We need a pair of powered walking legs, a lower-limb exoskeleton, for our own rehab research lab. It walks empty to a seated person, who gets in from behind, stands up in it and walks with it following what their legs try to do. Our workshop will build about two a year and keep changing them between trials, so we must be able to take a joint apart ourselves. It's a premium research tool: working well and safely comes before cost.

Wearers weigh up to 80 kg, with hips up to 320 mm wide. Leg length, hip joint to floor, has to adjust from 970 to 1,030 mm. Hips and knees must bend at least 90 degrees for sitting. Walking speed is 2 km/h, and at mid-stride the whole person stands on one foot. Getting up, they may hang half their weight on each hand, and each thigh may pull with 80 N m about the knee. Keep the machine to 30 kg. It's used indoors on a flat floor. Power comes from the lab's 48 V, 60 A supply on the overhead rail, and patients wear their own safety harness on the same rail.

Two things I won't bargain over. If the power drops or somebody hits stop, it must not fold up with a person inside, and an attendant must be able to reach the stop at once. And some patients have stiff ankles: before a new wearer starts, we need to set a hard mechanical limit on each ankle, down to 20 degrees or less either way, that no software can override.

## Design

**What the wearer does to the machine**

The wearer's 785 N should go through his own feet into plates on the floor, not through the machine's joints. The joints then carry the machine, the wearer's lifted leg (about 8 kg at the thigh and 5 kg at the foot) and the help they give him.

One-leg stance is the hard case. The lifted leg weighs about 14 kg of machine plus 13 kg of wearer and hangs 0.46 m from the standing one: 27 × 9.81 × 0.46 ≈ 120 N m, bending the standing leg sideways. I allow for 127 at the hip pitch drive and 113 at the ankle, both estimates to be tested. The hip roll axis lies nearer the lifted leg and gets less.

**Keeping the back open**

A frame behind the pelvis would be short and stiff, but it closes the way in. So a bridge crosses in front of the chest, and an arm, a side beam and an upright lead back to each hip. The uprights stand 356 mm apart. The price is a hip roll axis 235 mm above the hip pitch axis, so the cuff shifts on the thigh when the leg swings outward.

Each leg has five driven axes: hip roll, hip pitch, knee, ankle pitch and ankle roll. Without the roll axes it could not shift its weight over one foot and walk empty.

**Ten joints from one motor**

All joints use one frameless 48 V motor, 270 W and 0.74 N m. A single planetary stage of 10:1 would give about 7 N m, and two or three stages are longer and have play. Strain wave gears give the ratio in 30 or 34 mm of length and include the crossed roller bearing that carries the link.

With 0.7 efficiency and the gears' own limits:

- Hip pitch, size 25, 160:1: 83 N m rated, 229 peak, 130 deg/s. Holding a straight leg level takes about 140, of which the wearer's leg is (8 × 0.33 + 5 × 0.99) × 9.81 ≈ 74. That is for seconds only.
- Knee, size 25, 100:1: 52 rated, 161 peak, 208 deg/s.
- Ankle pitch, size 20, 120:1: 62 rated, 113 peak, 174 deg/s.
- Both rolls, size 20, 160:1: 64 rated, 120 peak, 130 deg/s.

The rolls are the tight ones. Standing upright on one leg takes 113 N m at the ankle, which the gear can hold but not walk with. Size 25 would cure that, but four of them add 4 × 0.55 = 2.2 kg, half of it at the ankles. Instead the gait sways the body 7.5 degrees over the standing foot, which brings the rolls to an estimated 80 to 85 N m and a mean of 63 against 64. There is nothing to spare.

**Staying up without current**

A self-locking worm would hold by itself, but at under half efficiency it gives less than 0.74 × 160 × 0.5 = 59 N m, too little for the rolls. So each motor has a thin spring-applied brake on its shaft. They hold 128 N m at the rolls, 192 at the hip pitch, 120 at the knee and 96 at the ankle pitch, gear friction left out. Stop button, lost supply or controller reset closes all ten. While their logic has power, the drivers can also short the windings; with the supply lost, the brakes hold alone. The button stands upright behind the control box, its head 34 mm above it. From behind, the wearer hides it, so a second one stands on the right upright, 88 mm above the hip pitch axis, and faces backward. The two are wired in series, so either opens both relays. There is no hand release: the wearer leaves by opening the straps.

**Limits that software cannot pass**

A ring under each gear's bolts carries a lug that runs in a blind groove of the output plate. Without the driver's limit the hip motor gives 2.3 × 160 × 0.7 ≈ 258 N m. On a 50 mm radius that is 5.2 kN, about 90 MPa of shear in the lug before any shock. The plate covers ring and lug, so no finger gets in.

At the ankle pitch two steel blocks screwed into the groove are the stops, at 17, 32, 47 or 62 degrees either way. The motor's full 193 N m on a 40 mm radius puts 4.8 kN on a block's two M3 screws, some 480 MPa of shear. The shock has to be worked out too, and dowels must take what the screws can't. Changing them means taking the shank off that gear, which suits a new wearer but not a quick change. A crouched gait uses up to 45 degrees, so a patient set to 17 or 32 needs a more upright one.

**Legs that bend and twist**

Walking crouched also twists the thigh, by an estimated 65 to 84 N m. A closed tube resists twist best, but a 3 mm wall gives an M6 screw three threads. An open channel with 3.5 mm walls and a 2 mm floor would see 84,000 × 3.5 / 819 ≈ 360 MPa of shear, above what 7075 yields at. So the beam, 50 × 26 mm, is pocketed from outside with crossed ribs between its walls. Its own stress has yet to be worked out.

Plates with tongues lie in seats at both ends of thigh and shank beams. Tapped rows at 10 mm pitch let each end move 10 mm either way: 960 to 1,040 mm of leg.

**Foot, cuff and handlebar**

Putting the ankle's force sensor under the shoe would lift the wearer another 26 mm. It stands beside the shoe instead, on a wing of the 10 mm foot plate. With a load cell behind each thigh cuff, it tells the controller what the wearer intends. The drums put the ankle pitch axis 203 mm above the floor, well above his own ankle.

The handlebar is a 20 × 2 mm tube. A hand 150 mm from the middle bends it at the clamp's edge: 393 N × 109 mm / 464 mm³ ≈ 92 MPa, against about 240 for 6061-T6.

**Power and cables**

Five motors at rated power take 5 × 270 / 48 ≈ 28 A before losses, or 26 with both rolls held to their gears' 64 N m. They are rarely all there at once, so each leg has a 30 A fuse. Two relays in series cut the drives, while logic stays alive from ahead of them. Drivers sit in boxes on side beam, thigh and shank to keep motor leads short. The trunks hang outside the legs in loops that follow the joints; they stand some 85 mm off the thigh beam and can snag. Smooth guards on the links must cover the loops, so that a caught one can't trip the wearer.

**Making two a year**

No tool for casting or moulding pays at this number. Links are milled from 7075 plate, mostly in two set-ups, with pocket corners that a standard cutter reaches. Housings and covers of the drives are turned, then milled and drilled. Electronics boxes are printed in nylon powder, which allows their hollow posts and openings without tooling. Cuff shells are laser-cut and rolled. Motors, gears, brakes, bearings, seals and sensors are bought.

**Assembly and service**

Each motor is built first, then set in its link plate and covered; gear, stop ring and twelve bolts follow. Links are built aside and bolted to the gears in turn. The encoder rod then goes in from the motor's side, and board and cap close the drum. Take out the rod's nut and twelve screws, and a link comes off with the drive left whole. Then the harness is laid, the control box is closed, and the front stop housing goes on last.

**Check against the brief**

- Hip width 320 mm: met standing straight, 356. In the sway one upright moves 235 × sin 7.5° ≈ 31 mm inward and the other away. He has 18 mm a side, so his hips must shift with them. The fit while walking is to be tested; if they don't, the uprights must stand wider.
- Leg length 970 to 1,030 mm: met at the machine, 960 to 1,040. The wearer stands 13 mm above the floor, so a 1,030 mm leg puts his hip 3 mm above the axis.
- Hips and knees 90 degrees: met, 103 and 120.
- Ankle limit 20 degrees or less: the angle is met at the machine's joint, 17 nominal, but the blocks' strength isn't shown. Its axis is not the wearer's and his shank is not strapped, so what his own ankle sees is to be tested; if that can pass 20, the shank needs a cuff.
- 48 V, 60 A: to be tested. All ten motors at rated power would take 56 A before losses, which leaves little for those and for peaks, so the controller has to cap their sum. Getting up takes less: 90 degrees in 2 s, at up to 90 deg/s, is 238 × 1.57 / 48 ≈ 8 A for each stronger knee before losses.
- 30 kg: missed. The links add up to about 32 kg without the harness. Stronger knees will add to that, and larger roll gears another 2.2 kg: what weight can the lab accept?
- 2 km/h: to be tested. At 350 mm steps each takes 0.63 s; lifting the knee 30 degrees and back in 0.5 s peaks at 188 deg/s of 208.
- 80 kg on one foot: to be tested. The plate may sag 1 to 1.3 mm, and the toe strap has 1 mm under it, so it can rub at push-off: the sole pads must be thicker or the strap let into the plate.
- Getting up: the bar holds. With thighs level and all his weight on it, each knee needs 785 × 0.33 / 2 ≈ 130 N m plus about 28 for the machine, just inside 161. The thigh's 80 N m on top is too much: missed for both together. Each knee needs a motor and gear for 130 + 28 + 80 = 238 N m in rising and still 208 deg/s in the swing. The rolls can take only 85 / 63 / (9.81 × 0.46) ≈ 0.3 kg more per knee, so they need size 25 after all, with room made for it at chest and ankles; their loads have to be worked out again with the new weights.
- No folding: missed at the knees, else to be tested. The brakes should cover standing on one leg (113 of 128 N m at the ankle roll), but that same hang exceeds the knee's 120 N m unless gear friction helps. The knee's brake must hold all 238 N m with half as much again in reserve: 238 × 1.5 / 100 ≈ 3.6 N m at the motor instead of 1.2. The rolls need the hip's brake, as 113 of 128 leaves too little; size 25 gears bear its 192 N m.
- Stop within reach: met, by the front button and, from behind, by the one on the right upright. The logic plug's lead still loops up before the front button; an angled plug must keep it below the button's head.
- Entry from behind: met standing, with 356 mm between the uprights and nothing across the back. Whether a chair fits between the legs is to be tested.
- Joints that we can take apart: met for link, gear and motor. Inside the motor, a bonded magnet ring keeps cover and rotor together; it needs a fixing that undoes, to free the rear bearing.
- Walking empty and following the wearer's legs: to be tested.
- Cost: not costed.

**Knees that can give way**

The model that follows does not yet have the stronger knees, the larger roll gears, the brakes for both or the cable guards. Nobody may get in before knees, rolls, brakes and cable loops are put right and the rolls are shown to bear the new weights, the thigh beams their twist and the ankle blocks their shock; the 30 kg limit stays open until the lab answers.

design.py (build123d, millimetres) builds the pieces and their assembly, and ends with product, the parts list, where each made piece names the folder of its shop programs. Its other words: bodies: what moves as one, the first standing still; joins: how the copies of a body hold; joints: a tree, each at 0 in the pose drawn; couples: gears, screws, belts and cables; cables: drawn only; order: each copy with the way it comes from, and how far; show: about six seconds of the product at work; carries: the load of its use; yearly: how many are made in a year; spec: the ratings, loads, sizes and flows of such a product; drives: what moves each axis; tools: tool points with their payload; balances: it walks, flies, swims or balances; tolerances: datums, sizes and fits that matter, by piece. Part 1 of 3:

FILE: design.py
"""A ten-axis walking exoskeleton that is entered from behind. It faces -y, and its left leg is at +x."""
import math
from collections import defaultdict, namedtuple

from build123d import *


# ---------------------------------------------------------------- skeleton
LEG = 1000
THIGH, ANKLE_DROP, ANKLE_HEIGHT = 500, 104, 99
SHANK = LEG - THIGH - ANKLE_DROP - ANKLE_HEIGHT
ROLL_X = 48                                    # each hip roll axis from the middle
HIP_OUT, HIP_BACK, HIP_DROP = 182, 185, 235    # the hip gear's face from the roll axis
ANKLE_IN = 10.5                                # the ankle roll axis, inboard of the thigh's inner face
RIGHT, LEFT = -1, 1
SIDE = {RIGHT: "right", LEFT: "left"}

# The stance, in degrees from the straight leg; flexion and abduction are positive.
CHEST_LEAN, CHEST_TILT = -1.5, -7
HIP_ROLL, HIP_PITCH, LEFT_KNEE = {RIGHT: 9, LEFT: -8.5}, {RIGHT: 2.5, LEFT: 29.5}, 72.5
RANGES = {"hip roll": (-15, 20), "hip pitch": (-17, 103), "knee": (0, 120), "ankle pitch": (-30, 60), "ankle roll": (-15, 15)}
Stop = namedtuple("Stop", "middle travel")     # every axis has hard stops this far to each side of a middle
STOPS = dict(zip(RANGES, (Stop(2.5, 19.5), Stop(45, 63), Stop(60, 62), Stop(15, 47), Stop(0, 17))))

# ---------------------------------------------------------------- fasteners
# Cap screws are class 12.9, sunk and button screws 10.9; all go in with medium-strength thread locker
LEAD = 0.4                                     # lead-in of bores and spigots
SLIP = 0.04                                    # what a spigot is smaller than its seat
PITCH = {2: 0.4, 2.5: 0.45, 3: 0.5, 4: 0.7, 5: 0.8, 6: 1}
CLEAR = {2: 2.4, 2.5: 2.9, 3: 3.4, 4: 4.5, 5: 5.5, 6: 6.6}
HEAD = {2: 3.8, 2.5: 4.5, 3: 5.5, 4: 7, 5: 8.5, 6: 10}     # ISO 4762
HEAD_BORE = {3: 6.5, 4: 8, 6: 11}
SINK = 2.24                                    # ISO 10642: head over thread diameter
TAPPING_D, TAPPING_L, TAPPING_PILOT = 2.9, 13, 2.3
EYE_D = 2.4                                    # takes the cord that relieves a plug of its cable's pull

# ---------------------------------------------------------------- drives
# A drive's z runs from the gear's mounting face toward the motor; the gear lies below z = 0.
Gear = namedtuple("Gear", "size od band length spline_d cup_d ring_pcd spline_pcd bolt bolt_length spline_seal dowels grams")
GEAR20 = Gear(20, 90, 23, 30, 70, 50, 84, 62, 3, 35, 53, 2, 890)     # hat-type strain wave units
GEAR25 = Gear(25, 110, 23, 34, 85, 62, 102, 77, 4, 40, 66, 0, 1440)
Reducer = namedtuple("Reducer", "name gear teeth_ratio average repeated")   # the N m that a gear bears on average and as a repeated peak
ROLL_UNIT, ANKLE_UNIT = Reducer("20 roll", GEAR20, 160, 64, 120), Reducer("20", GEAR20, 120, 64, 113)
HIP_UNIT, KNEE_UNIT = Reducer("25 hip", GEAR25, 160, 140, 229), Reducer("25", GEAR25, 100, 140, 204)
UNITS = dict(zip(RANGES, (ROLL_UNIT, HIP_UNIT, KNEE_UNIT, ANKLE_UNIT, ROLL_UNIT)))
Motor = namedtuple("Motor", "size od pcd stator_d room_d pilot body_d rotor_d face_seal watts rpm torques grams")
MOTOR = Motor("large", 90, 82, 69, 66, 66, 75, 42, 70, 270, 3500, (0.74, 2.3), (175, 75))   # frameless (N m rated and peak), and its housing
EFFICIENCY = 0.7
RING_BOLTS, SPLINE_BOLTS = 12, 12
RING_PHASE, SPLINE_PHASE = 15, 15              # gear bolts lie between the cover screws
PLATE_T = 14                                   # the link plate between gear and motor
OUTPUT_T, RECESS = 16, 2                       # output plates, and their pilot on the circular spline
OUTPUT_RIM, GUARD_T = 1.25, 8                  # beyond a rim round their screws' heads, they are thinner where they cover the stop ring
OUTPUT_WEB, OUTPUT_BOSS_D = 3, 14              # they are hollow toward the gear, but for the encoder rod's boss
ROOT_R, TONGUE_ROOT_R, FOOT_ROOT_R = 2, 3, 4   # where a bracket's plates meet, and where a plate steps
OUTPUT_GRIP = {3: 4.8, 4: 3.8}                 # metal under an output screw's head
SEAM_Z, SEAM = -17, 0.5                        # the fine line round a gear's bright band
SPLINE_TAP = 8
# The smaller gear's twelve M3 hold 154 N m by friction. Two dowels between them, pressed into blind holes of the output plate, take the shocks beyond that.
OUTPUT_DOWEL_D, OUTPUT_DOWEL_L, OUTPUT_DOWEL_OUT = 4, 12, 5    # ISO 2338, and how far it stands in the circular spline
OUTPUT_DOWEL_SEAT, OUTPUT_DOWEL_HOLE = (3.99, 8), (4.08, 6)    # diameter and depth in the plate and in the circular spline
OUTPUT_DOWEL_POSITION = 0.03                   # to the pilot, which is bored in the same set-up
HOUSING_TOP, COVER_TOP, COLLAR_TOP, CAP_TOP = 30, 34.5, 40.5, 46.5
NOTCH_FLOOR, NOTCH_W = 31.5, 6.5
Bays = namedtuple("Bays", "r arc width depth angles")          # round-ended pockets between the screws of a ring, all covered by the next piece
HOUSING_BAYS = Bays(39.75, 11, 7, 14.5, range(-45, 285, 30))
COVER_BAYS = HOUSING_BAYS._replace(arc=8, width=6, depth=3)
PLATE_BAYS = Bays(48.5, 9, 9, 10, (90, 120, 150, 210, 240, 270))   # in the hip and knee plates, from the stop's lug
RING_BAYS = Bays(49, 7, 7, 6.5, (45, 75, 105, 135, 165, 225, 255, 285, 315, 345))   # in the larger stop ring
WAIST_D, WAIST_Z = 70, (4, 11)                 # the housing bears in the link plate on two lands
FLOOR_HALF = 1.5                               # the housing's floor lies this far to each side of z = 0
NOSE_D, NOSE_END = 32, -8
STATOR_Z, STATOR_LENGTH, WINDING, WINDING_D = 16, 12, 3, (47, 61.5)
COVER_SPIGOT, COVER_CEILING, COVER_BOSS_D = 1.5, 32, 46
COLLAR_OD, COLLAR_ID, COVER_BORE, COVER_SHOULDER = 36, 26, 20, 1   # the collar carries the encoder board
BEARING_ID, BEARING_OD, BEARING_W = 15, 24, 5  # 6802
FRONT_BEARING_Z, REAR_BEARING_Z = FLOOR_HALF - BEARING_W, HOUSING_TOP
WAVE_T = 0.4                                   # wave washer as fitted; the gear's thrust lays it flat after 0.2
SEAL_ID, SEAL_OD, SEAL_W, SEAL_Z = 14, 20, 3, -7.5   # lip seal; the front bearing passes its track without touching
ROD_SEAL_OD, ROD_SEAL_W = 9, 2                 # lip seal 5 x 9 x 2 in the hollow shaft
SEAL_LAND = 0.15                               # the housing's shoulder stays this clear of the gear, and presses its O-ring
FACE_CORD, FACE_GROOVE = 1.5, 1.05             # that O-ring and its groove's depth: squeezed by a fifth
SHAFT_END, SHAFT_TOP, SHAFT_BORE, SHAFT_D = -24, 40, 6, 12
SHOULDER_D, ROTOR_BORE = 17.5, 25
ROTOR_Z, ROTOR_LENGTH = 15, 14
SEAT_WAIST_D, SEAT_WAIST_Z = 16, (19, 25)      # the rotor is bonded on two lands
WAVE_HUB = (-21, -10)                          # the wave generator's hub along the shaft
KEY_W, KEY_L, KEY_DEPTH, KEY_Z = 3, 8, 1.8, -16  # DIN 6885 A 3 x 3 x 8, a size down for the hollow shaft
CLIP_D, CLIP_T, CLIP_GROOVE = 11.5, 1, 1.1     # DIN 471 12 x 1
RING_MAGNET_Z, RING_MAGNET_ID, RING_MAGNET_D = 37, 13, 24
ROTOR_SENSOR_R, ROTOR_SENSOR_AT, SENSOR_GAP = 14.5, 135, (10, 2)   # it lies beside the ring, in a gap of the collar (width, depth)
ROD_D, ROD_TOP = 5, 36                         # the encoder rod comes from the output through the shaft
ROD_FLAT, ROD_SEAT, ROD_SLOT_L = 2, 1.5, 9     # a flat, this far from its axis, clocks it in a slot of the output plate
TENON_D, TENON_END, ROD_THREAD, ROD_END = 3.5, -5, 3, -10      # a tenon centres it there, and a nut draws it onto its shoulder
NUT_SEAT, NUT_BORE, NUT_AF, NUT_H = -6.5, 9, 5.5, 2.4          # ISO 4032 M3, with room for a socket
MAGNET_D, MAGNET_H = 6, 2.5                    # magnetised across its diameter
CUP_D, CUP_Z = 8, (ROD_TOP - 3, ROD_TOP + 2)   # centres the magnet on the rod's end
CUP_ROOM_D, CUP_ROOM_Z = 11, 3                 # the shaft's steel stands round magnet and joint sensor, and screens the rotor's sensor from them
CAP_W, CAP_WALL, CAP_SCREW_R, CAP_SEAT = 47, 1.8, 20.5, 7.5
LEAD_HOLE, LEAD_HOLE_D = (10, -21), 6.5         # the motor's leads come through the cover under the cap
CAP_WINDOW_W, CAP_EYE = 13, (-16, 4.5)
ENCODER_W, ENCODER_T, ENCODER_SCREW_R = 33, 1, 15.5
ENCODER_SCREW_ANGLES, ENCODER_SOCKET = (0, 180), (10, -12.8)

# A spring-applied brake stands on each housing's floor. Two flats of the rotor shaft's hub turn its disc.
Brake = namedtuple("Brake", "d torque watts grams")            # N m at the rotor, and what it takes to stay open
BRAKES = {GEAR20: Brake(50, 0.8, 4, (80, 3)), GEAR25: Brake(56, 1.2, 5, (105, 4))}
BRAKE_PILOT_D, BRAKE_PILOT, BRAKE_PCD, BRAKE_TAP = 56, 1.5, 40, 6    # both have the same foot
BRAKE_BORE, BRAKE_H = 32, 11
DISC_RIM, DISC_T, DISC_Z, DISC_PLAY = 2.5, 1.5, 9.8, 0.1
HUB_D, HUB_AF, HUB_Z = 30, 26, 9               # the rotor sits on this hub too
BRAKE_LEAD_D, BRAKE_LEAD_AT, BRAKE_LEAD_R, BRAKE_LEAD_HOLE = 1.5, -75, 35.8, 2.6
BUSH_WALL, BUSH_HEAD = 0.6, (4, 1)             # a rubber bush lines that hole of the cover
LEAD_GROOVE_W, LEAD_GROOVE_R, LEAD_GROOVE_Z = 6, 36.7, 12      # the brake's lead passes the stator in this groove

# A stop ring lies under all twelve of a gear's bolts. Its lug runs in a blind groove of the output plate, which covers both.
# A dowel of the link plate stands through the gear into the ring's only dowel hole, so that the ring goes on in one position alone.
STOP_GAP, LUG_H, LUG_W, GROOVE_W = 0.5, 4.5, 5.2, 6
LUG_IN, LUG_ARC, LUG_AT = 5, 8, 15             # from the gear's rim; degrees between its round ends, and from a bolt
DOWEL_D, DOWEL_L, DOWEL_AT = 3, 40, 186        # ISO 2338; degrees from the lug
DOWEL_SEAT, DOWEL_CLEAR, DOWEL_TOP = 2.99, 3.2, 13
ARM_GROOVE = 45 - STOPS["hip roll"].middle     # the lateral arm has a groove for each leg, this far to each side
# At the ankle's pitch two blocks in the groove are the stops. They are set to the wearer's own range, and are drawn at -32 and 62 degrees.
BLOCK_SETTINGS, BLOCK_PITCH = (17, 32, 47, 62), 15    # degrees from the straight ankle, to either side
BLOCK_HOLE, BLOCK_HORN, BLOCK_TAIL = 13, 7, 5         # degrees from a setting to the block's first screw and to its tips, and behind its second screw
BLOCK_W, BLOCK_H = GROOVE_W - 0.2, LUG_H - 0.1

# ---------------------------------------------------------------- chest (x across, y up, z forward from the roll gears' faces)
BRIDGE_W, BRIDGE_TOP, BRIDGE_T = 108, 138, 8
ROLL_CLOCK = 15                                # each chest cap is turned outward by half a bolt pitch
BAR_D, BAR_WALL, BAR_L, BAR_Y, BAR_BACK = 20, 2, 390, 134, 14
CLAMP_X, CLAMP_L, CLAMP_W, CLAMP_SCREW_Y, CLAMP_GAP = 31, 40, 20, 15, 1.5
BOX_W, BOX_H, BOX_Y, BOX_WALL = 108, 78, 95, 2.5
POST_X, POST_Y = 39, 30.5
STANDOFFS, BOARD_T = (5, 27, 8), 1.6           # floor to power board to controller board to lid
STANDOFF_AF, STANDOFF_STUD, STANDOFF_TAP = 5.5, (8, 5, 6), (4, 8, 6)
BOX_DEPTH = BOX_WALL + sum(STANDOFFS) + 2 * BOARD_T
MAIN_BOARD = (98, 69)
FUSE_NOTCH = (66, 10)                          # both fuses and the link lead pass the controller board here
TRUNK_D, LEG_TRUNK_D = 14, 12                  # the harness in its spiral wrap
TRUNK_PORT = (15, 14, 18)                      # height above the box's middle, depth from its back, diameter
PANEL = (58, 30, -14)                          # the framed field on the lid: width, height, height above the middle
TOP_DEPTH, LOGIC_PLUG_X, SWITCH_X, GROMMET_X = 23, -18, 28, 18
LOGIC_PLUG, SERVICE_PLUG = (20, 10), (14, 8)
PLUG_PLAY, PLUG_BARB = 0.3, 0.75               # panel connectors snap into their cut-outs
SERVICE_AT, SERVICE_SOCKET, LINK_SOCKET = (31, 34), (36, 14), (20, -20)
POWER_SOCKETS = {"feed": (0, -26), "stop": (0, -13), "logic plug": (-18.5, 29), "switch": (16.5, 28), "controller": (0, 2), "CAN": (6.5, 28)}
FEED_PITCH, LEG_SOCKET_X, LEG_SOCKET_PITCH = 11, 4.5, 7.2   # the legs' sockets are XT60
FEED_WINDOW, FEED_WINDOW_Y = (32, 30), 76      # the supply's and the stop button's plugs go in from behind, through bridge and box
STOP_BOX_W, STOP_BOX_H, STOP_BOX_D, STOP_BOX_R = 40, 104, 50, 12
STOP_BOX_Y, STOP_BOX_EAR, STOP_EAR_T = 98, 26, 4
STOP_LEAD_Y, STOP_LEAD_BACK, STOP_LEAD_HOLE = 62, 30, 3         # where the second button's lead leaves the stop housing
STOP_BUTTON_D, STOP_BUTTON_BACK = 16, 35       # 16 mm panel hole, IEC 60947-5-1; the head stands free above box and handlebar
GRIP_W, GRIP_H, GRIP_LEVEL, SUPPLY_D = 22, 29, 22, 5.5   # the rubber bush that grips the supply leads

# ---------------------------------------------------------------- hip link
ARM_H, ARM_T, ARM_END, ARM_SEAT, ARM_SCREW_Y = 50, 12, 146, 2, 15
SIDE_T, SIDE_FROM, SIDE_TO = 16, 24, 210
UPRIGHT_W, UPRIGHT_T, UPRIGHT_SCREWS = 40, 20, (22, 30)
LET_IN_PLAY, FLANK_PLACE = 0.1, 0.025          # arm and upright across their seats in the side beam, and how closely those flanks are held
SIDE_BOX_X = 132
INLET_Y, INLET_HOLES, INLET_TAP, INLET_W = 88, 36, 10, 24   # angled inlet with a bayonet lock
REAR_STOP_L, REAR_STOP_W, REAR_STOP_H, REAR_STOP_AXIS, REAR_STOP_HOLES = 40, 34, 34, 17, 44   # the second stop button, as high on the right upright
NECK_R = 6.5

# ---------------------------------------------------------------- thigh and shank
BEAM_W, BEAM_T, TONGUE_W, TONGUE_R, SEAT_L = 50, 26, 42, 5, 70
TONGUE_T = 20                                  # what each tongue has more than its plate lies on the wearer's side
TONGUE_PLAY = 0.2                              # across its seat: the countersunk screws centre it, and the flanks stay clear
TONGUE_POCKET = (10, 22, 16)                   # in its seated face, behind the first row of screws: width, length, depth
ADJUST_X, ADJUST_FIRST, ADJUST_PITCH, ADJUST_HOLES = 11, 9, 10, 6   # one pitch either way at each end of a beam
SHANK_SEAT = 7                                 # how deep the shank's tongues lie in its beam
TONGUE_HOLES = (1, 4)                          # the holes that the screws take at the nominal length
THIGH_GAPS, SHANK_GAPS = (65, 65), (67, 57)    # from the upper and the lower axis to the beam's ends
BEAM_WALL, BEAM_FLOOR, RIB, POCKET_R = 5, 4, 8, 6
THIGH_WALL, THIGH_RIB, THIGH_POCKET_R = 3.5, 3, 4    # crossed ribs in the outer face carry the thigh's twist
THIGH_FLOOR, CUFF_FLOOR, THIGH_BOSS = 2, 3, 14       # under its pockets, under the cuff's screws, and round the box's screws
SHANK_POCKET_W, SHANK_POCKET_DEPTH, ROW_POCKET = 32, 9, (10, 56, 3)   # the last lies between the rows of holes: width, length, radius
THIGH_BOX_Y, SHANK_BOX_Y, CUFF_Y = -202, -140, -327
TIES_Y, TIE_W, TIE_T = (-384, -421), 4.8, 1.2
PITCH_CLOCK = 15                               # the hip and ankle pitch drives are turned by half a bolt pitch
CUFF_BRIDGE_L, CUFF_BRIDGE_H, CUFF_WEB, CUFF_FOOT, CUFF_FOOT_X = 60, 10, 4, 12, 13
CELL_W, CELL_L, CELL_H, CELL_R = 40, 56, 12, 4
CELL_SCREW_X, CELL_SCREW_Y = 13, (8, 21)       # the rows toward the bridge and toward the shell
CUFF_TILT = 15
STRAP_T, STRAP_W, STRAP_R, STRAP_FLAT, STRAP_LAP = 2, 100, 76, 44, 0.2
TAB_W, TAB_ANGLE, TAB_SHOULDER = 55, 70, 5
SHELL_T, SHELL_W, SHELL_ANGLE, PAD_T = 5, 70, 50, 5

# ---------------------------------------------------------------- ankle and foot (x outward, y backward, from the roll axis)
ANKLE_FACE = GEAR20.length - GEAR25.length     # puts the outputs of knee and ankle in one plane
DECK_W, DECK_T = 58, 10
FOOT_TAB_W, FOOT_NECK_R, FOOT_FLANGE_T, FOOT_FLANGE_BACK = 58, 8.5, 12, 23
SENSOR_D, SENSOR_H, SENSOR_HOLES, SENSOR_TAP = 68, 26, 31, 10
FLANGE_HOLE, SENSOR_POCKET = 22, 26             # between the sensor's screws, in the bracket and under the plate
SOLE_T, SOLE_PAD_T, SOLE_PAD_W = 10, 3, 26
SOLE_X, SOLE_Y = (-177, -49), (-213, 92)
WING_X, WING_Y = 43, (-78, 37)
SOLE_POCKET, SOLE_RIB = 8, 4                   # depth of the pockets under it, and what stands between them
SOLE_RAILS = (10, 24), (14, 35), (14, 35), (13, 30), (5, 27)   # what stands inboard and outboard of each row of pockets, toe to heel
HEEL_POCKET_W = 30                             # beside the inboard heel pad
WING_POCKETS = ((0, -58), (22, 32)), ((32, -20), (16, 54))   # ahead of the sensor and outboard of it: middle and size
FOOT_STRAP_W, FOOT_STRAP_R, FOOT_STRAP_ANGLE, PULL_TAB = 30, 55, 125, 25
TOE_STRAP, INSTEP_STRAP = (-125, 12), (-30, 28)   # place along the foot, straight rise
SLOT_W, SLOT_L = 5, 36

# ---------------------------------------------------------------- driver boxes (x toward the cable window)
DRIVER_BOARD, DRIVER_PITCH = (68, 42), 47
DRIVER_HOLES_X, DRIVER_HOLES_Y = (-30, 12), 17
DRIVER_SOCKETS = {"CAN": (1.7, 16), "encoder": (-11.2, 16), "load cell": (-29.5, -6), "brake": (-22, 15.5)}
CASE_W, CASE_L, CASE_WALL = 74, {1: 70, 2: 98}, 2
CASE_FOOT, CASE_FLOOR, CASE_BOSS, CASE_RIM, CASE_WINDOW = 2, 4.5, 12, 30, 38
CASE_EYE = (15, 9)
CASE_TAP = 8
CASE_MOUNTS = {1: [(0, y) for y in (-22, 22)], 2: [(x, y) for x in (-19, 19) for y in (-30, 30)]}
EDGE_MOUNTS = CASE_MOUNTS[2][:2] + [(-31, y) for y in (-22, 22)]   # for the box that hangs below the side beam


def polar(r, angle):
    return r * math.cos(math.radians(angle)), r * math.sin(math.radians(angle))


def circle_of(d, count, phase=0):
    return [polar(d / 2, phase + k * 360 / count) for k in range(count)]


def grid(dx, dy, x=0, y=0):
    return [(x + i * dx / 2, y + j * dy / 2) for i in (-1, 1) for j in (-1, 1)]


def broken(points):
    """A half section from corners (r, z); a third number chamfers that corner."""
    out = []
    for before, point, after in zip([points[-1], *points], points, [*points[1:], points[0]]):
        if len(point) == 2:
            out.append(point)
            continue
        for other in (before, after):
            part = point[2] / math.dist(point[:2], other[:2])
            out.append(tuple(a + (b - a) * part for a, b in zip(point[:2], other[:2])))
    return out


def section(points):
    with BuildSketch(Plane.XZ) as sketch:
        Polygon(*broken(points), align=None)
    return sketch.sketch


def ring_section(inner, outer, z0, z1):
    return section([(inner / 2, z0), (outer / 2, z0), (outer / 2, z1), (inner / 2, z1)])


def discs(points, d, z=0):
    with BuildSketch(Plane.XY.offset(z)) as sketch:
        with Locations(*points):
            Circle(d / 2)
    return sketch.sketch


def fields(points, w, h, r=0, z=0):
    with BuildSketch(Plane.XY.offset(z)) as sketch:
        with Locations(*points):
            RectangleRounded(w, h, r) if r else Rectangle(w, h)
    return sketch.sketch


def keyhole(d, width, reach, z=0, corner=TONGUE_R, root=NECK_R):
    """A disc with a neck toward +y."""
    with BuildSketch(Plane.XY.offset(z)) as sketch:
        Circle(d / 2)
        Rectangle(width, reach, align=(Align.CENTER, Align.MIN))
        roots = [v for v in sketch.vertices() if abs(abs(v.X) - width / 2) < 1e-3 and 0 < v.Y < d / 2]
        fillet(roots, root)
        if corner:
            fillet(sketch.vertices().group_by(Axis.Y)[-1], corner)
    return sketch.sketch


def arc_slot(r, angle, span, width, z):
    """A round-ended slot along a circle about the axis."""
    with BuildSketch(Plane.XY.offset(z)) as sketch:
        with BuildLine(mode=Mode.PRIVATE):
            path = CenterArc((0, 0), r, angle - span / 2, span)
        SlotArc(path, width)
    return sketch.sketch


def bay_outlines(bays, z, turn=0):
    with BuildSketch(Plane.XY.offset(z)) as sketch:
        for angle in bays.angles:
            add(arc_slot(bays.r, turn + angle, bays.arc, bays.width, 0))
    return sketch.sketch


def notches(pcd, width, z):
    """Room for twelve screw heads, open toward the rim."""
    with BuildSketch(Plane.XY.offset(z)) as sketch:
        with PolarLocations((pcd + width) / 2, RING_BOLTS):
            SlotCenterToCenter(width, width)
    return sketch.sketch


def pocket_section(d, top, floor, lead=LEAD):
    """A bore with its lead-in at top."""
    way = math.copysign(lead, top - floor)
    return section([(0, floor), (d / 2, floor), (d / 2, top - way), (d / 2 + lead, top), (0, top)])


def strip(t, flat, ahead, behind, z=0):
    """The section of a bent strip. From each end of its flat it goes on by lengths, and by bends (inner radius, angle)."""
    with BuildSketch(Plane.XZ) as sketch:
        with BuildLine():
            Line((-flat / 2, z + t / 2), (flat / 2, z + t / 2))
            for way, steps in ((1, ahead), (-1, behind)):
                end, heading = Vector(way * flat / 2, z + t / 2), Vector(way, 0)
                for step in steps:
                    edge = JernArc(end, heading, step[0] + t / 2, way * step[1]) if isinstance(step, tuple) else Line(end, end + heading * step)
                    end, heading = edge @ 1, edge % 1
        trace(line_width=t)
    return sketch.sketch


CUT = Mode.SUBTRACT


# ================================================================ drive pieces
def housing_profile(m):
    """Its body is centred in the link plate, and its pilot centres the gear."""
    pilot, body, ledge = (m.pilot - SLIP) / 2, (m.body_d - SLIP) / 2, FLOOR_HALF + BRAKE_PILOT
    return [(SEAL_OD / 2, NOSE_END, LEAD), (NOSE_D / 2, NOSE_END, LEAD), (NOSE_D / 2, -FLOOR_HALF),
            (pilot, -FLOOR_HALF, LEAD), (pilot, SEAL_LAND), (body, SEAL_LAND, LEAD), (body, PLATE_T), (m.od / 2, PLATE_T, LEAD),
            (m.od / 2, HOUSING_TOP, LEAD), (m.stator_d / 2, HOUSING_TOP, LEAD), (m.stator_d / 2, STATOR_Z),
            (m.room_d / 2, STATOR_Z), (m.room_d / 2, ledge), (BRAKE_PILOT_D / 2, ledge, LEAD), (BRAKE_PILOT_D / 2, FLOOR_HALF), (BEARING_OD / 2, FLOOR_HALF, LEAD),
            (BEARING_OD / 2, FRONT_BEARING_Z), (SEAL_OD / 2, FRONT_BEARING_Z)]


BRAKE_SCREWS = circle_of(BRAKE_PCD, 3)


def make_motor_housing(m):
    with BuildPart() as housing:
        revolve(section(housing_profile(m)), Axis.Z)
        revolve(ring_section(WAIST_D, m.body_d, *WAIST_Z), Axis.Z, mode=CUT)
        extrude(discs(circle_of(m.pcd, RING_BOLTS), CLEAR[3], PLATE_T), HOUSING_TOP - PLATE_T, mode=CUT)
        extrude(discs(BRAKE_SCREWS, CLEAR[2.5]), FLOOR_HALF, both=True, mode=CUT)
        extrude(bay_outlines(HOUSING_BAYS, HOUSING_TOP), -HOUSING_BAYS.depth, mode=CUT)
        with BuildSketch(Plane.XY.offset(LEAD_GROOVE_Z)):
            with Locations(polar(LEAD_GROOVE_R - LEAD_GROOVE_W, BRAKE_LEAD_AT)):
                SlotCenterToCenter(LEAD_GROOVE_W, LEAD_GROOVE_W, rotation=BRAKE_LEAD_AT)
        extrude(amount=HOUSING_TOP - LEAD_GROOVE_Z, mode=CUT)
    return housing.part


def cover_profile(m):
    spigot, seat_floor = HOUSING_TOP - COVER_SPIGOT, REAR_BEARING_Z + BEARING_W + WAVE_T
    return [(BEARING_OD / 2, REAR_BEARING_Z, LEAD), (COVER_BOSS_D / 2, REAR_BEARING_Z), (COVER_BOSS_D / 2, COVER_CEILING), (m.room_d / 2, COVER_CEILING),
            (m.room_d / 2, spigot), ((m.stator_d - SLIP) / 2, spigot, LEAD), ((m.stator_d - SLIP) / 2, HOUSING_TOP), (m.od / 2, HOUSING_TOP, LEAD), (m.od / 2, COVER_TOP, LEAD),
            (COLLAR_OD / 2, COVER_TOP), (COLLAR_OD / 2, COLLAR_TOP, LEAD), (COLLAR_ID / 2, COLLAR_TOP), (COLLAR_ID / 2, seat_floor + COVER_SHOULDER),
            (COVER_BORE / 2, seat_floor + COVER_SHOULDER), (COVER_BORE / 2, seat_floor), (BEARING_OD / 2, seat_floor)]


CAP_SCREWS = circle_of(2 * CAP_SCREW_R, 4)
ENCODER_SCREWS = [polar(ENCODER_SCREW_R, a + 45) for a in ENCODER_SCREW_ANGLES]
ENCODER_TAP = 5.5


def make_motor_cover(m):
    with BuildPart() as cover:
        revolve(section(cover_profile(m)), Axis.Z)
        extrude(notches(m.pcd, NOTCH_W, NOTCH_FLOOR), COVER_TOP - NOTCH_FLOOR, mode=CUT)
        for points, d in ((circle_of(m.pcd, RING_BOLTS), CLEAR[3]), (CAP_SCREWS, 2.5), ([LEAD_HOLE], LEAD_HOLE_D), ([polar(BRAKE_LEAD_R, BRAKE_LEAD_AT)], BRAKE_LEAD_HOLE)):
            extrude(discs(points, d, HOUSING_TOP), COVER_TOP - HOUSING_TOP, mode=CUT)
        extrude(discs(ENCODER_SCREWS, 2, COLLAR_TOP), -ENCODER_TAP, mode=CUT)
        extrude(bay_outlines(COVER_BAYS, HOUSING_TOP), COVER_BAYS.depth, mode=CUT)
        with BuildSketch(Plane.XY.offset(COLLAR_TOP)):
            Rectangle(COLLAR_OD, SENSOR_GAP[0], rotation=ROTOR_SENSOR_AT, align=(Align.MIN, Align.CENTER))
        extrude(amount=-SENSOR_GAP[1], mode=CUT)
    return cover.part


def shaft_profile():
    small, track, journal, shoulder = (SHAFT_D - SLIP / 2) / 2, SEAL_ID / 2, BEARING_ID / 2, SHOULDER_D / 2
    seat, end, clip, step = (ROTOR_BORE - SLIP) / 2, (RING_MAGNET_ID - SLIP) / 2, WAVE_HUB[0], FRONT_BEARING_Z - 2 * LEAD
    return [(ROD_SEAL_OD / 2, SHAFT_END, LEAD), (small, SHAFT_END, LEAD), (small, clip - CLIP_GROOVE), (CLIP_D / 2, clip - CLIP_GROOVE),
            (CLIP_D / 2, clip), (small, clip), (small, WAVE_HUB[1]), (track, WAVE_HUB[1], LEAD), (track, step), (journal, FRONT_BEARING_Z), (journal, FLOOR_HALF),
            (shoulder, FLOOR_HALF), (shoulder, HUB_Z), (HUB_D / 2, HUB_Z, LEAD), (HUB_D / 2, ROTOR_Z),
            (seat, ROTOR_Z), (seat, ROTOR_Z + ROTOR_LENGTH, LEAD), (shoulder, ROTOR_Z + ROTOR_LENGTH), (shoulder, REAR_BEARING_Z),
            (journal, REAR_BEARING_Z), (journal, RING_MAGNET_Z, LEAD), (end, RING_MAGNET_Z), (end, SHAFT_TOP, LEAD),
            (CUP_ROOM_D / 2, SHAFT_TOP), (CUP_ROOM_D / 2, CUP_ROOM_Z), (SHAFT_BORE / 2, CUP_ROOM_Z),
            (SHAFT_BORE / 2, SHAFT_END + ROD_SEAL_W), (ROD_SEAL_OD / 2, SHAFT_END + ROD_SEAL_W)]


def make_rotor_shaft():
    with BuildPart() as shaft:
        revolve(section(shaft_profile()), Axis.Z)
        revolve(ring_section(SEAT_WAIST_D, ROTOR_BORE, *SEAT_WAIST_Z), Axis.Z, mode=CUT)
        extrude(fields([(way * HUB_AF, 0) for way in (-1, 1)], HUB_AF, HUB_D, z=HUB_Z), ROTOR_Z - HUB_Z, mode=CUT)
        with BuildSketch(Plane.YZ.offset(SHAFT_D / 2 - KEY_DEPTH)):
            with Locations((0, KEY_Z)):
                SlotOverall(KEY_L, KEY_W, rotation=90)
        extrude(amount=KEY_W, mode=CUT)
    return shaft.part


def rod_profile(g):
    """z = 0 is the circular spline's face."""
    thread, tenon, top = ROD_THREAD / 2, (TENON_D - SLIP) / 2, g.length + ROD_TOP
    return [(0, ROD_END), (thread, ROD_END, LEAD), (thread, TENON_END - LEAD / 2), (tenon, TENON_END + LEAD / 2), (tenon, -ROD_SEAT), (ROD_D / 2, -ROD_SEAT, LEAD / 2), (ROD_D / 2, top, LEAD), (0, top)]


def make_encoder_rod(g):
    with BuildPart() as rod:
        revolve(section(rod_profile(g)), Axis.Z)
        extrude(fields([(2 * ROD_FLAT, 0)], 2 * ROD_FLAT, ROD_D, z=-ROD_SEAT), ROD_SEAT + LEAD, mode=CUT)
    return rod.part


def cup_profile():
    (foot, rim), rod, magnet = CUP_Z, (ROD_D + 0.05) / 2, (MAGNET_D + 0.1) / 2
    return [(rod, foot), (CUP_D / 2, foot), (CUP_D / 2, rim, LEAD / 2), (magnet, rim, LEAD / 2), (magnet, ROD_TOP), (rod, ROD_TOP)]


def make_magnet_cup():
    with BuildPart() as cup:
        revolve(section(cup_profile()), Axis.Z)
    return cup.part


def make_encoder_cap():
    height, inside = CAP_TOP - COVER_TOP, CAP_W - 2 * CAP_WALL
    with BuildPart() as cap:
        extrude(fields([(0, 0)], CAP_W, CAP_W, 3), height)
        chamfer(cap.edges().group_by(Axis.Z)[-1], 0.6)
        extrude(fields([(0, 0)], inside, inside, 1.5), height - CAP_WALL, mode=CUT)
        with BuildSketch():
            with PolarLocations(CAP_SCREW_R + 0.4, 4):
                Rectangle(5.2, 8)
        extrude(amount=CAP_SEAT)
        with BuildSketch(Plane.XY.offset(CAP_SEAT)):
            with PolarLocations(CAP_SCREW_R - 0.6, 4):
                Rectangle(6.6, 8)
        extrude(amount=height - CAP_SEAT - 0.6)
        with BuildSketch(Plane.XY.offset(CAP_SEAT)):
            with PolarLocations(CAP_SCREW_R + 2.5, 4):
                SlotCenterToCenter(5, 5)
        extrude(amount=height, mode=CUT)
        extrude(discs(CAP_SCREWS, CLEAR[2.5]), height, mode=CUT)
        extrude(discs([(0, 0)], COLLAR_OD + 0.5), COLLAR_TOP - COVER_TOP, mode=CUT)
        extrude(fields([(LEAD_HOLE[0] + 1, -CAP_W / 2)], CAP_WINDOW_W, 4 * CAP_WALL), height - CAP_WALL, mode=CUT)
        with BuildSketch(Plane.YZ):
            with Locations(CAP_EYE):
                Circle(EYE_D / 2)
        extrude(amount=CAP_W, mode=CUT)
    return cap.part


def make_encoder_board():
    with BuildPart() as board:
        extrude(fields([(0, 0)], ENCODER_W, ENCODER_W, 2), ENCODER_T)
        extrude(discs(ENCODER_SCREWS, 2.2), ENCODER_T, mode=CUT)
    return board.part


def stop_ring_t(g):
    return g.length - g.band - RECESS - STOP_GAP


def stop_head_seat(g):
    return stop_ring_t(g) - g.bolt - 0.2


def make_stop_ring(g):
    """z = 0 lies on the gear's outer ring."""
    with BuildPart() as ring:
        revolve(ring_section(g.spline_d + 1, g.od, 0, stop_ring_t(g)), Axis.Z)
        extrude(arc_slot(g.od / 2 - LUG_IN, LUG_AT, LUG_ARC, LUG_W, stop_ring_t(g)), LUG_H)
        extrude(notches(g.ring_pcd, HEAD_BORE[g.bolt], stop_head_seat(g)), 2 * g.bolt, mode=CUT)
        extrude(discs(circle_of(g.ring_pcd, RING_BOLTS), CLEAR[g.bolt]), stop_ring_t(g), mode=CUT)
        extrude(discs([polar(g.ring_pcd / 2, LUG_AT - DOWEL_AT)], DOWEL_CLEAR), stop_ring_t(g), mode=CUT)
        if g == GEAR25:
            extrude(bay_outlines(RING_BAYS, stop_ring_t(g)), -RING_BAYS.depth, mode=CUT)
    return ring.part


BLOCK_R = ANKLE_UNIT.gear.od / 2 - LUG_IN
BLOCK_SCREWS = [polar(BLOCK_R, way * BLOCK_PITCH / 2) for way in (-1, 1)]


def make_stop_block():
    """A stretch of the ankle's groove, with its middle on +x. Its end toward -y is hollow, to take the lug's round end; turned over, it serves the other side."""
    setting = -BLOCK_PITCH / 2 - BLOCK_HOLE
    with BuildPart() as block:
        with BuildSketch():
            Circle(BLOCK_R + BLOCK_W / 2)
            Circle(BLOCK_R - BLOCK_W / 2, mode=CUT)
            Polygon((0, 0), polar(2 * BLOCK_R, setting + BLOCK_HORN), polar(2 * BLOCK_R, BLOCK_PITCH / 2 + BLOCK_TAIL), align=None, mode=Mode.INTERSECT)
            with Locations(polar(BLOCK_R, setting + LUG_ARC / 2)):
                Circle(GROOVE_W / 2, mode=CUT)
        extrude(amount=BLOCK_H / 2, both=True)
        extrude(discs(BLOCK_SCREWS, 3), BLOCK_H / 2, both=True, mode=CUT)
    return block.part


# ---------------------------------------------------------------- bought parts of a drive
def raceway(g, play):
    """The crossed rollers' vee between the gear's inner and outer ring."""
    r, z = g.spline_d / 2 + play, -g.band / 2 - 1.5
    return [(r, z - 2.5), (r + 2.5, z), (r, z + 2.5)]


def make_flexspline(g):
    m, cup, bore = MOTOR, g.cup_d / 2, g.spline_d / 2 + 0.1
    with BuildPart() as flexspline:
        revolve(section([(cup, 0.5 - g.length), (cup + 0.5, 0.5 - g.length), (cup + 0.5, -2.6), (bore, -2.6), *raceway(g, 0.1)[::-1],
                         (bore, -g.band), (g.od / 2, -g.band, LEAD), (g.od / 2, 0, LEAD), (m.pilot / 2, 0, LEAD), (m.pilot / 2, -2), (cup, -2)]), Axis.Z)
        revolve(section([(g.od / 2, SEAM_Z - SEAM), (g.od / 2, SEAM_Z + SEAM), (g.od / 2 - SEAM, SEAM_Z)]), Axis.Z, mode=CUT)
        revolve(ring_section(m.face_seal - 0.2, m.face_seal + 4, -FACE_GROOVE, 0), Axis.Z, mode=CUT)
        extrude(discs(circle_of(g.ring_pcd, RING_BOLTS, RING_PHASE), g.bolt + 0.5), -g.band, mode=CUT)
        extrude(discs([polar(g.ring_pcd / 2, DOWEL_AT)], DOWEL_CLEAR), -g.band, mode=CUT)
    return flexspline.part


def output_dowels(g):
    return circle_of(g.spline_pcd, g.dowels)


def make_circular_spline(g):
    bore = g.cup_d / 2 + 0.7
    with BuildPart() as spline:
        revolve(section([(bore, -g.length), (g.spline_d / 2, -g.length, LEAD), *raceway(g, 0), (g.spline_d / 2, -3.5),
                         (bore + 1, -3.5), (bore + 1, 9 - g.length), (bore, 9 - g.length)]), Axis.Z)
        revolve(ring_section(g.spline_seal - 0.2, g.spline_seal + 2.7, -g.length, 0.78 - g.length), Axis.Z, mode=CUT)
        extrude(discs(circle_of(g.spline_pcd, SPLINE_BOLTS, SPLINE_PHASE), g.bolt, -g.length), SPLINE_TAP, mode=CUT)
        if g.dowels:
            extrude(discs(output_dowels(g), OUTPUT_DOWEL_HOLE[0], -g.length), OUTPUT_DOWEL_HOLE[1], mode=CUT)
    return spline.part


def make_wave_generator(g):
    cam, low, (foot, head) = g.cup_d / 2 - 0.1, 1 - g.length, WAVE_HUB
    with BuildPart() as generator:
        revolve(section([(SHAFT_D / 2, foot), (11, foot), (11, low), (cam, low), (cam, low + 7), (cam - 5, low + 7),
                         (14, foot + 4), (10, foot + 4), (10, head), (SHAFT_D / 2, head, LEAD)]), Axis.Z)
        extrude(fields([(SHAFT_D / 2, 0)], 2.8, KEY_W, z=foot), head - foot, mode=CUT)
    return generator.part


def make_stator(m):
    bore, top = m.rotor_d / 2 + 0.5, STATOR_Z + STATOR_LENGTH
    iron, (inner, outer) = (m.stator_d - SLIP) / 2, (d / 2 for d in WINDING_D)
    with BuildPart() as stator:
        revolve(section([(bore, STATOR_Z), (inner, STATOR_Z), (inner, STATOR_Z - WINDING, 1), (outer, STATOR_Z - WINDING, 1), (outer, STATOR_Z),
                         (iron, STATOR_Z), (iron, top), (outer, top), (outer, top + WINDING, 1), (inner, top + WINDING, 1), (inner, top), (bore, top)]), Axis.Z)
    return stator.part


def make_brake_body(b):
    """Coil, springs, armature and counter plate as one, with the gap in which the disc runs."""
    foot, bore, top = (BRAKE_PILOT_D - SLIP) / 2, BRAKE_BORE / 2, FLOOR_HALF + BRAKE_H
    with BuildPart() as body:
        revolve(section([(bore, FLOOR_HALF), (foot, FLOOR_HALF, LEAD), (foot, FLOOR_HALF + BRAKE_PILOT), (bore, FLOOR_HALF + BRAKE_PILOT)]), Axis.Z)
        revolve(section([(bore, FLOOR_HALF + BRAKE_PILOT), ((b.d - SLIP) / 2, FLOOR_HALF + BRAKE_PILOT), ((b.d - SLIP) / 2, top, LEAD), (bore, top, LEAD)]), Axis.Z)
        extrude(discs([(0, 0)], b.d - 2 * DISC_RIM + 1, DISC_Z - DISC_PLAY), DISC_T + 2 * DISC_PLAY, mode=CUT)
        extrude(discs(BRAKE_SCREWS, 2.5, FLOOR_HALF), BRAKE_TAP, mode=CUT)
    return body.part


def make_brake_disc(b):
    with BuildPart() as disc:
        with BuildSketch():
            Circle((HUB_D + DISC_PLAY) / 2)
            Rectangle(HUB_AF + DISC_PLAY, b.d, mode=Mode.INTERSECT)
        hub = extrude(amount=DISC_T, mode=Mode.PRIVATE)
        extrude(discs([(0, 0)], b.d - 2 * DISC_RIM), DISC_T)
        add(hub, mode=CUT)
    return disc.part


def make_lead_bush():
    """z = 0 is the cover's face."""
    bore, (head, height), foot = BRAKE_LEAD_D / 2, BUSH_HEAD, HOUSING_TOP - COVER_TOP
    with BuildPart() as bush:
        revolve(section([(bore, foot), (bore + BUSH_WALL, foot, LEAD / 2), (bore + BUSH_WALL, 0), (head / 2, 0), (head / 2, height, LEAD), (bore, height)]), Axis.Z)
    return bush.part


def make_dowel(d, length):
    with BuildPart() as dowel:
        revolve(section([(0, 0), (d / 2, 0, d / 10), (d / 2, length, d / 10), (0, length)]), Axis.Z)
    return dowel.part


def make_rod_nut():
    with BuildPart() as nut:
        extrude(socket(NUT_AF, 0, 0), NUT_H)
        extrude(discs([(0, 0)], ROD_THREAD), NUT_H, mode=CUT)
    return nut.part


def make_ring(inner, outer, height):
    with BuildPart() as ring:
        extrude(discs([(0, 0)], outer), height)
        if inner:
            extrude(discs([(0, 0)], inner), height, mode=CUT)
    return ring.part


def ball_track(play):
    """Where the balls, which are drawn with the outer ring, run in the inner ring."""
    r, z = BEARING_ID / 2 + 1.45 + play, BEARING_W / 2
    return [(r, 0), (r, z - 1), (r - 0.6, z - 0.4), (r - 0.6, z + 0.4), (r, z + 1), (r, BEARING_W)]


def make_bearing_ring(d, play):
    with BuildPart() as ring:
        revolve(section([(d / 2, 0), *ball_track(play), (d / 2, BEARING_W)]), Axis.Z)
    return ring.part


def make_lip_seal(shaft_d, od, w):
    r, outer, wall = shaft_d / 2, od / 2, w / 3
    with BuildPart() as seal:
        revolve(section([(outer, 0), (outer, w), (r + 0.6 * wall, w), (r - 0.15 * wall, 0.8 * wall), (r + 0.6 * wall, 0.4 * wall),
                         (r + 1.4 * wall, w - wall), (outer - wall, w - wall), (outer - wall, 0)]), Axis.Z)
    return seal.part


def make_o_ring(bore, cord):
    with BuildPart() as ring:
        Torus((bore + cord) / 2, cord / 2)
    return ring.part


def make_key():
    with BuildPart() as key:
        with BuildSketch(Plane.YZ):
            SlotOverall(KEY_L, KEY_W, rotation=90)
        extrude(amount=KEY_W)
    return key.part


def make_circlip():
    with BuildPart() as clip:
        with BuildSketch():
            with Locations((-0.3, 0)):
                Circle(CLIP_D / 2 + 1.4)
            with Locations((CLIP_D / 2 + 1.3, 1.9), (CLIP_D / 2 + 1.3, -1.9)):
                Circle(1.7)
                Circle(0.8, mode=CUT)
            Circle(CLIP_D / 2, mode=CUT)
            Rectangle(CLIP_D, 1, align=(Align.MIN, Align.CENTER), mode=CUT)
        extrude(amount=CLIP_T)
    return clip.part


def socket(d, top, depth):
    with BuildSketch(Plane.XY.offset(top - depth)) as sketch:
        RegularPolygon(d / 2, 6, major_radius=False)
    return sketch.sketch


HEX_KEY = {2: 1.5, 2.5: 2, 3: 2.5, 4: 3, 5: 4, 6: 5}


def make_cap_screw(d, length):
    with BuildPart() as screw:
        revolve(section([(0, -length), (d / 2, -length, 0.1 * d), (d / 2, 0), (HEAD[d] / 2, 0), (HEAD[d] / 2, d, 0.1 * d), (0, d)]), Axis.Z)
        extrude(socket(HEX_KEY[d], d, 0.55 * d), d, mode=CUT)
    return screw.part


def make_sunk_screw(d, length):
    with BuildPart() as screw:
        revolve(section([(0, -length), (d / 2, -length, 0.1 * d), (d / 2, (1 - SINK) * d / 2), (SINK * d / 2, 0), (0, 0)]), Axis.Z)
        extrude(socket(0.63 * d, 0, 0.44 * d), d, mode=CUT)
    return screw.part


def make_button_screw(d, length):
    with BuildPart() as screw:
        revolve(section([(0, -length), (d / 2, -length, 0.1 * d), (d / 2, 0), (0.95 * d, 0), (0.95 * d, 0.1 * d), (0.8 * d, 0.3 * d), (0.4 * d, 0.55 * d), (0, 0.55 * d)]), Axis.Z)
        extrude(socket(0.63 * d, 0.55 * d, 0.33 * d), d, mode=CUT)
    return screw.part


def make_tapping_screw(length):
    with BuildPart() as screw:
        revolve(section([(0, -length), (0.3, -length), (TAPPING_D / 2, 2.3 - length), (TAPPING_D / 2, 0), (2.75, 0), (2.75, 1.4), (1.8, 2.4), (0, 2.4)]), Axis.Z)
        for w, h in ((3, 0.6), (0.6, 3)):
            extrude(fields([(0, 0)], w, h, z=1.1), 2, mode=CUT)
    return screw.part


# ================================================================ plates that hold a drive, and plates on an output
def make_mount_bores(g, lug):
    """What a drive takes out of its link plate: the housing's seat, the tapped holes for gear and housing, and the dowel's hole, which puts the stop's lug at this angle."""
    with BuildPart() as bores:
        for face in (0, PLATE_T):
            revolve(pocket_section(MOTOR.body_d, face, PLATE_T / 2), Axis.Z)
        extrude(discs(circle_of(g.ring_pcd, RING_BOLTS, RING_PHASE + lug), g.bolt), PLATE_T)
        extrude(discs(circle_of(MOTOR.pcd, RING_BOLTS, lug), 3), PLATE_T)
        extrude(discs([polar(g.ring_pcd / 2, lug + DOWEL_AT)], DOWEL_SEAT), PLATE_T)
    return bores.part


def hub_d(g):
    return g.spline_pcd + HEAD_BORE[g.bolt] + 2 * OUTPUT_RIM

def make_output_bores(axis, thickness, grooves=(0,), travel=None):
    """What a drive takes out of its output plate; z = 0 is the circular spline's face. The middle of each stop groove is turned so far from opposite the plate's neck."""
    g = UNITS[axis].gear
    holes, back = circle_of(g.spline_pcd, SPLINE_BOLTS, SPLINE_PHASE), RECESS - thickness
    with BuildPart() as bores:
        revolve(pocket_section(g.spline_d, RECESS, 0), Axis.Z)
        revolve(ring_section(OUTPUT_BOSS_D, g.cup_d, back + OUTPUT_WEB, 0), Axis.Z)
        extrude(discs([(0, 0)], TENON_D), back)
        extrude(discs([(0, 0)], NUT_BORE, back), NUT_SEAT - back)
        with BuildSketch():
            with Locations((ROD_FLAT + SLIP - ROD_D / 2, 0)):
                SlotOverall(ROD_SLOT_L, ROD_D, rotation=90)
        extrude(amount=-ROD_SEAT)
        extrude(discs(holes, CLEAR[g.bolt]), back)
        extrude(discs(holes, HEAD_BORE[g.bolt], back), -back - OUTPUT_GRIP[g.bolt])
        if g.dowels:
            extrude(discs(output_dowels(g), OUTPUT_DOWEL_SEAT[0]), -OUTPUT_DOWEL_SEAT[1])
        for turn in grooves:
            extrude(arc_slot(g.od / 2 - LUG_IN, turn - 90, 2 * (travel or STOPS[axis].travel) + LUG_ARC, GROOVE_W, RECESS), -LUG_H)
    return bores.part


def make_countersinks(points, d, face, thickness):
    """Holes for countersunk screws that go in from below."""
    with BuildPart() as holes:
        extrude(discs(points, CLEAR[d], face), thickness)
        with Locations(*[(x, y, face) for x, y in points]):
            Cone(SINK * d / 2, CLEAR[d] / 2, (SINK * d - CLEAR[d]) / 2, align=(Align.CENTER, Align.CENTER, Align.MIN))
    return holes.part


# ================================================================ chest
POSTS = grid(2 * POST_X, 2 * POST_Y)
CLAMP_SCREWS = [(s * CLAMP_X + way * CLAMP_W / 4, BAR_Y - CLAMP_SCREW_Y) for s in SIDE for way in (-1, 1)]
STOP_BOX_SCREWS = [(x, STOP_BOX_Y) for x in (-STOP_BOX_EAR, STOP_BOX_EAR)]
ROLL_LUGS = {s: s * (ARM_GROOVE + STOPS["hip roll"].middle - 90) - 90 for s in SIDE}


def make_chest_bridge():
    with BuildPart() as bridge:
        with BuildSketch() as outline:
            SlotCenterToCenter(2 * ROLL_X, GEAR20.od)
            Rectangle(BRIDGE_W, BRIDGE_TOP, align=(Align.CENTER, Align.MIN))
            fillet([v for v in outline.vertices() if abs(abs(v.X) - BRIDGE_W / 2) < 1e-3 and v.Y > 0], 8)
        extrude(amount=BRIDGE_T)
        with BuildSketch():
            SlotCenterToCenter(2 * ROLL_X, GEAR20.od)
        extrude(amount=PLATE_T)
        for s in SIDE:
            with Locations((s * ROLL_X, 0)):
                add(make_mount_bores(GEAR20, ROLL_LUGS[s]), mode=CUT)
        extrude(discs([(x, y + BOX_Y) for x, y in POSTS] + STOP_BOX_SCREWS, 3), BRIDGE_T, mode=CUT)
        extrude(discs(CLAMP_SCREWS, 4), BRIDGE_T, mode=CUT)
        extrude(fields([(0, FEED_WINDOW_Y)], *FEED_WINDOW, 6), BRIDGE_T, mode=CUT)
    return bridge.part


def make_handlebar():
    return make_ring(BAR_D - 2 * BAR_WALL, BAR_D, BAR_L)


def make_bar_plug():
    rib = BAR_D / 2 - BAR_WALL + 0.2
    with BuildPart() as plug:
        revolve(section([(0, -10), (rib, -10, 0.8), (rib, 0), (BAR_D / 2, 0), (BAR_D / 2, 2, 1), (0, 2)]), Axis.Z)
    return plug.part


def make_handlebar_clamp():
    """A slit collar round the bar, which runs along z; it stands on the bridge with its face at +y."""
    with BuildPart() as clamp:
        extrude(fields([(0, 0)], CLAMP_L, 2 * BAR_BACK, 1.5, -CLAMP_W / 2), CLAMP_W)
        extrude(discs([(0, 0)], BAR_D), CLAMP_W, both=True, mode=CUT)
        with BuildSketch(Plane.XZ):
            with Locations((-CLAMP_SCREW_Y, -CLAMP_W / 4), (-CLAMP_SCREW_Y, CLAMP_W / 4)):
                Circle(CLEAR[4] / 2)
            with Locations((CLAMP_SCREW_Y, 0)):
                Circle(2)
        extrude(amount=BAR_BACK, both=True, mode=CUT)
        with BuildSketch(Plane.XZ):
            with Locations((CLAMP_SCREW_Y, 0)):
                Circle(CLEAR[4] / 2)
        extrude(amount=BAR_BACK, mode=CUT)
        extrude(fields([(CLAMP_L / 2, 0)], CLAMP_L, CLAMP_GAP), CLAMP_W, both=True, mode=CUT)
    return clamp.part


def make_control_box():
    with BuildPart() as box:
        extrude(fields([(0, 0)], BOX_W, BOX_H, 3), BOX_DEPTH)
        extrude(fields([(0, 0)], BOX_W - 2 * BOX_WALL, BOX_H - 2 * BOX_WALL, 1, BOX_WALL), BOX_DEPTH, mode=CUT)
        extrude(discs(POSTS, CLEAR[3]), BOX_WALL, mode=CUT)
        extrude(fields([(0, FEED_WINDOW_Y - BOX_Y)], FEED_WINDOW[0] - 1, FEED_WINDOW[1] - 1, 5.5), BOX_WALL, mode=CUT)
        with BuildSketch(Plane.YZ):
            with Locations(TRUNK_PORT[:2]):
                Circle(TRUNK_PORT[2] / 2)
            with Locations((-16, 20)):
                with GridLocations(5, 0, 4, 1):
                    SlotOverall(16, 2, rotation=90)     # vents
        extrude(amount=BOX_W, both=True, mode=CUT)
        with BuildSketch(Plane.YZ):
            with Locations(SERVICE_AT):
                Rectangle(SERVICE_PLUG[1] + PLUG_PLAY, SERVICE_PLUG[0] + PLUG_PLAY)
        extrude(amount=BOX_W, mode=CUT)
        with BuildSketch(Plane.XZ):
            with Locations((LOGIC_PLUG_X, TOP_DEPTH)):
                Rectangle(LOGIC_PLUG[0] + PLUG_PLAY, LOGIC_PLUG[1] + PLUG_PLAY)
            with Locations((SWITCH_X, TOP_DEPTH)):
                Circle(3.1)
            with Locations((GROMMET_X, TOP_DEPTH)):
                Circle(2.5)
        extrude(amount=-BOX_H, mode=CUT)
    return box.part


def make_control_lid():
    w, h, y = PANEL
    with BuildPart() as lid:
        extrude(fields([(0, 0)], BOX_W, BOX_H, 3), BOX_WALL)
        chamfer(lid.edges().group_by(Axis.Z)[-1], 0.8)
        lip = BOX_W - 2 * BOX_WALL - 0.6, BOX_H - 2 * BOX_WALL - 0.6
        extrude(fields([(0, 0)], *lip, 1), -2)
        extrude(fields([(0, 0)], lip[0] - 3, lip[1] - 3), -2, mode=CUT)
        extrude(fields([(0, y)], w, h, 2, BOX_WALL), 1)
        extrude(fields([(0, y)], w - 10, h - 8, 1, BOX_WALL - 0.6), 2, mode=CUT)
        extrude(discs(POSTS, CLEAR[3]), BOX_WALL, mode=CUT)
    return lid.part


def make_controller_board():
    with BuildPart() as board:
        extrude(fields([(0, 0)], *MAIN_BOARD, 2), BOARD_T)
        extrude(discs(POSTS, 3.2), BOARD_T, mode=CUT)
        extrude(fields([(0, -MAIN_BOARD[1] / 2)], FUSE_NOTCH[0], 2 * FUSE_NOTCH[1], 2), BOARD_T, mode=CUT)
    return board.part


def make_power_board():
    with BuildPart() as board:
        extrude(fields([(0, 0)], *MAIN_BOARD, 2), BOARD_T)
        extrude(discs(POSTS, 3.2), BOARD_T, mode=CUT)
    return board.part


def make_standoff(k):
    with BuildPart() as standoff:
        extrude(socket(STANDOFF_AF, 0, 0), STANDOFFS[k])
        extrude(discs([(0, 0)], 3), -STANDOFF_STUD[k])
        extrude(discs([(0, 0)], 3, STANDOFFS[k]), -STANDOFF_TAP[k], mode=CUT)
    return standoff.part


def make_stop_housing():
    """Its back is round toward the wearer. The button stands on its top, and it goes on over the handlebar."""
    with BuildPart() as housing:
        extrude(fields([(0, 0)], STOP_BOX_W, STOP_BOX_H), STOP_BOX_D)
        fillet(housing.edges().group_by(Axis.Z)[-1].filter_by(Axis.Y), STOP_BOX_R)
        extrude(fields([(0, 0)], 2 * STOP_BOX_EAR + 10, 12, 4), STOP_EAR_T)
        with BuildSketch(Plane.XZ):
            RectangleRounded(STOP_BOX_W - 2 * BOX_WALL, 2 * (STOP_BOX_D - BOX_WALL), STOP_BOX_R - BOX_WALL)
        extrude(amount=STOP_BOX_H / 2 - BOX_WALL, both=True, mode=CUT)
        above_bridge = STOP_BOX_Y + STOP_BOX_H / 2 - BRIDGE_TOP
        extrude(fields([(0, (STOP_BOX_H - above_bridge) / 2)], STOP_BOX_W, above_bridge), BOX_WALL)
        with BuildSketch(Plane.YZ):
            with Locations((BAR_Y - STOP_BOX_Y, 0)):
                SlotCenterToCenter(2 * BAR_BACK, BAR_D + 0.6, rotation=90)
        extrude(amount=STOP_BOX_W, both=True, mode=CUT)
        with BuildSketch(Plane.XZ):
            with Locations((0, STOP_BUTTON_BACK)):
                Circle(STOP_BUTTON_D / 2 + 0.1)
        extrude(amount=-STOP_BOX_H, mode=CUT)
        extrude(discs([(x, 0) for x, _ in STOP_BOX_SCREWS], CLEAR[3]), STOP_EAR_T, mode=CUT)
        extrude(fields([(0, -STOP_BOX_H / 2)], GRIP_W, 3 * BOX_WALL), GRIP_H, mode=CUT)
        with BuildSketch(Plane.YZ):
            with Locations((STOP_LEAD_Y - STOP_BOX_Y, STOP_LEAD_BACK)):
                Circle(STOP_LEAD_HOLE / 2)
        extrude(amount=STOP_BOX_W, mode=CUT)
    return housing.part


def make_cable_grip():
    """Its groove takes the stop housing's wall, which squeezes it onto both leads."""
    with BuildPart() as grip:
        extrude(fields([(0, 0)], GRIP_W + 0.3, BOX_WALL), GRIP_H + 0.3)
        extrude(fields([(0, way * (BOX_WALL + 2) / 2) for way in (-1, 1)], GRIP_W + 4, 2), GRIP_H + 2)
        with BuildSketch(Plane.XZ):
            with Locations((-FEED_PITCH / 2, GRIP_LEVEL), (FEED_PITCH / 2, GRIP_LEVEL)):
                Circle(SUPPLY_D / 2)
        extrude(amount=2 * BOX_WALL, both=True, mode=CUT)
    return grip.part


def make_trunk_grommet():
    """Split, to go round the harness; the box's wall squeezes it shut."""
    bore, hole = TRUNK_D / 2, TRUNK_PORT[2] / 2 + 0.15
    with BuildPart() as grommet:
        revolve(section([(bore + 0.8, -BOX_WALL - 1.5), (hole, -BOX_WALL - 1.5), (hole + 0.7, -BOX_WALL), (hole, -BOX_WALL), (hole, 0),
                         (hole + 1.5, 0), (hole + 1.5, 1.5, 0.5), (bore + 1, 1.5), (bore, -BOX_WALL / 2)]), Axis.Z)
    return grommet.part


def make_stop_button():
    r = STOP_BUTTON_D / 2
    with BuildPart() as button:
        revolve(section([(0, -19.5), (r, -19.5), (r, 0), (r + 2, 0), (r + 2, 4), (r - 1, 4), (r - 1, 10), (15, 10), (15, 15), (9, 18), (0, 18)]), Axis.Z)
    return button.part


def make_stop_nut():
    return make_ring(STOP_BUTTON_D, STOP_BUTTON_D + 4, 4)


def make_plug_shank(w, t):
    """A panel connector's shank, with a barb on each of its narrow sides."""
    with BuildPart() as shank:
        extrude(fields([(0, 0)], w, t), -BOX_WALL - 2)
        for way in (-1, 1):
            extrude(section([(way * w / 2, -BOX_WALL - 2), (way * (w / 2 + PLUG_BARB), -BOX_WALL - 0.1), (way * w / 2, -BOX_WALL - 0.1)]), t / 4, both=True)
    return shank.part


def make_logic_plug():
    w, t = LOGIC_PLUG
    with BuildPart() as plug:
        add(make_plug_shank(w, t))
        extrude(fields([(0, 0)], w + 3, t + 2, 1), 8)
        loft([fields([(0, 0)], w - 1, t, 1, 8), fields([(0, 0)], w - 3, t, 1, 32), fields([(0, 0)], w - 9, t - 2, 1, 42)], ruled=True)
    return plug.part


def make_service_plug():
    w, t = SERVICE_PLUG
    with BuildPart() as plug:
        add(make_plug_shank(w, t), rotation=(0, 0, 90))
        extrude(fields([(3, 0)], t + 10, w + 2, 2), 10)
    return plug.part


def make_switch_nut():
    with BuildPart() as nut:
        extrude(socket(8, 0, 0), 1.6)
        extrude(discs([(0, 0)], 6), 1.6, mode=CUT)
    return nut.part
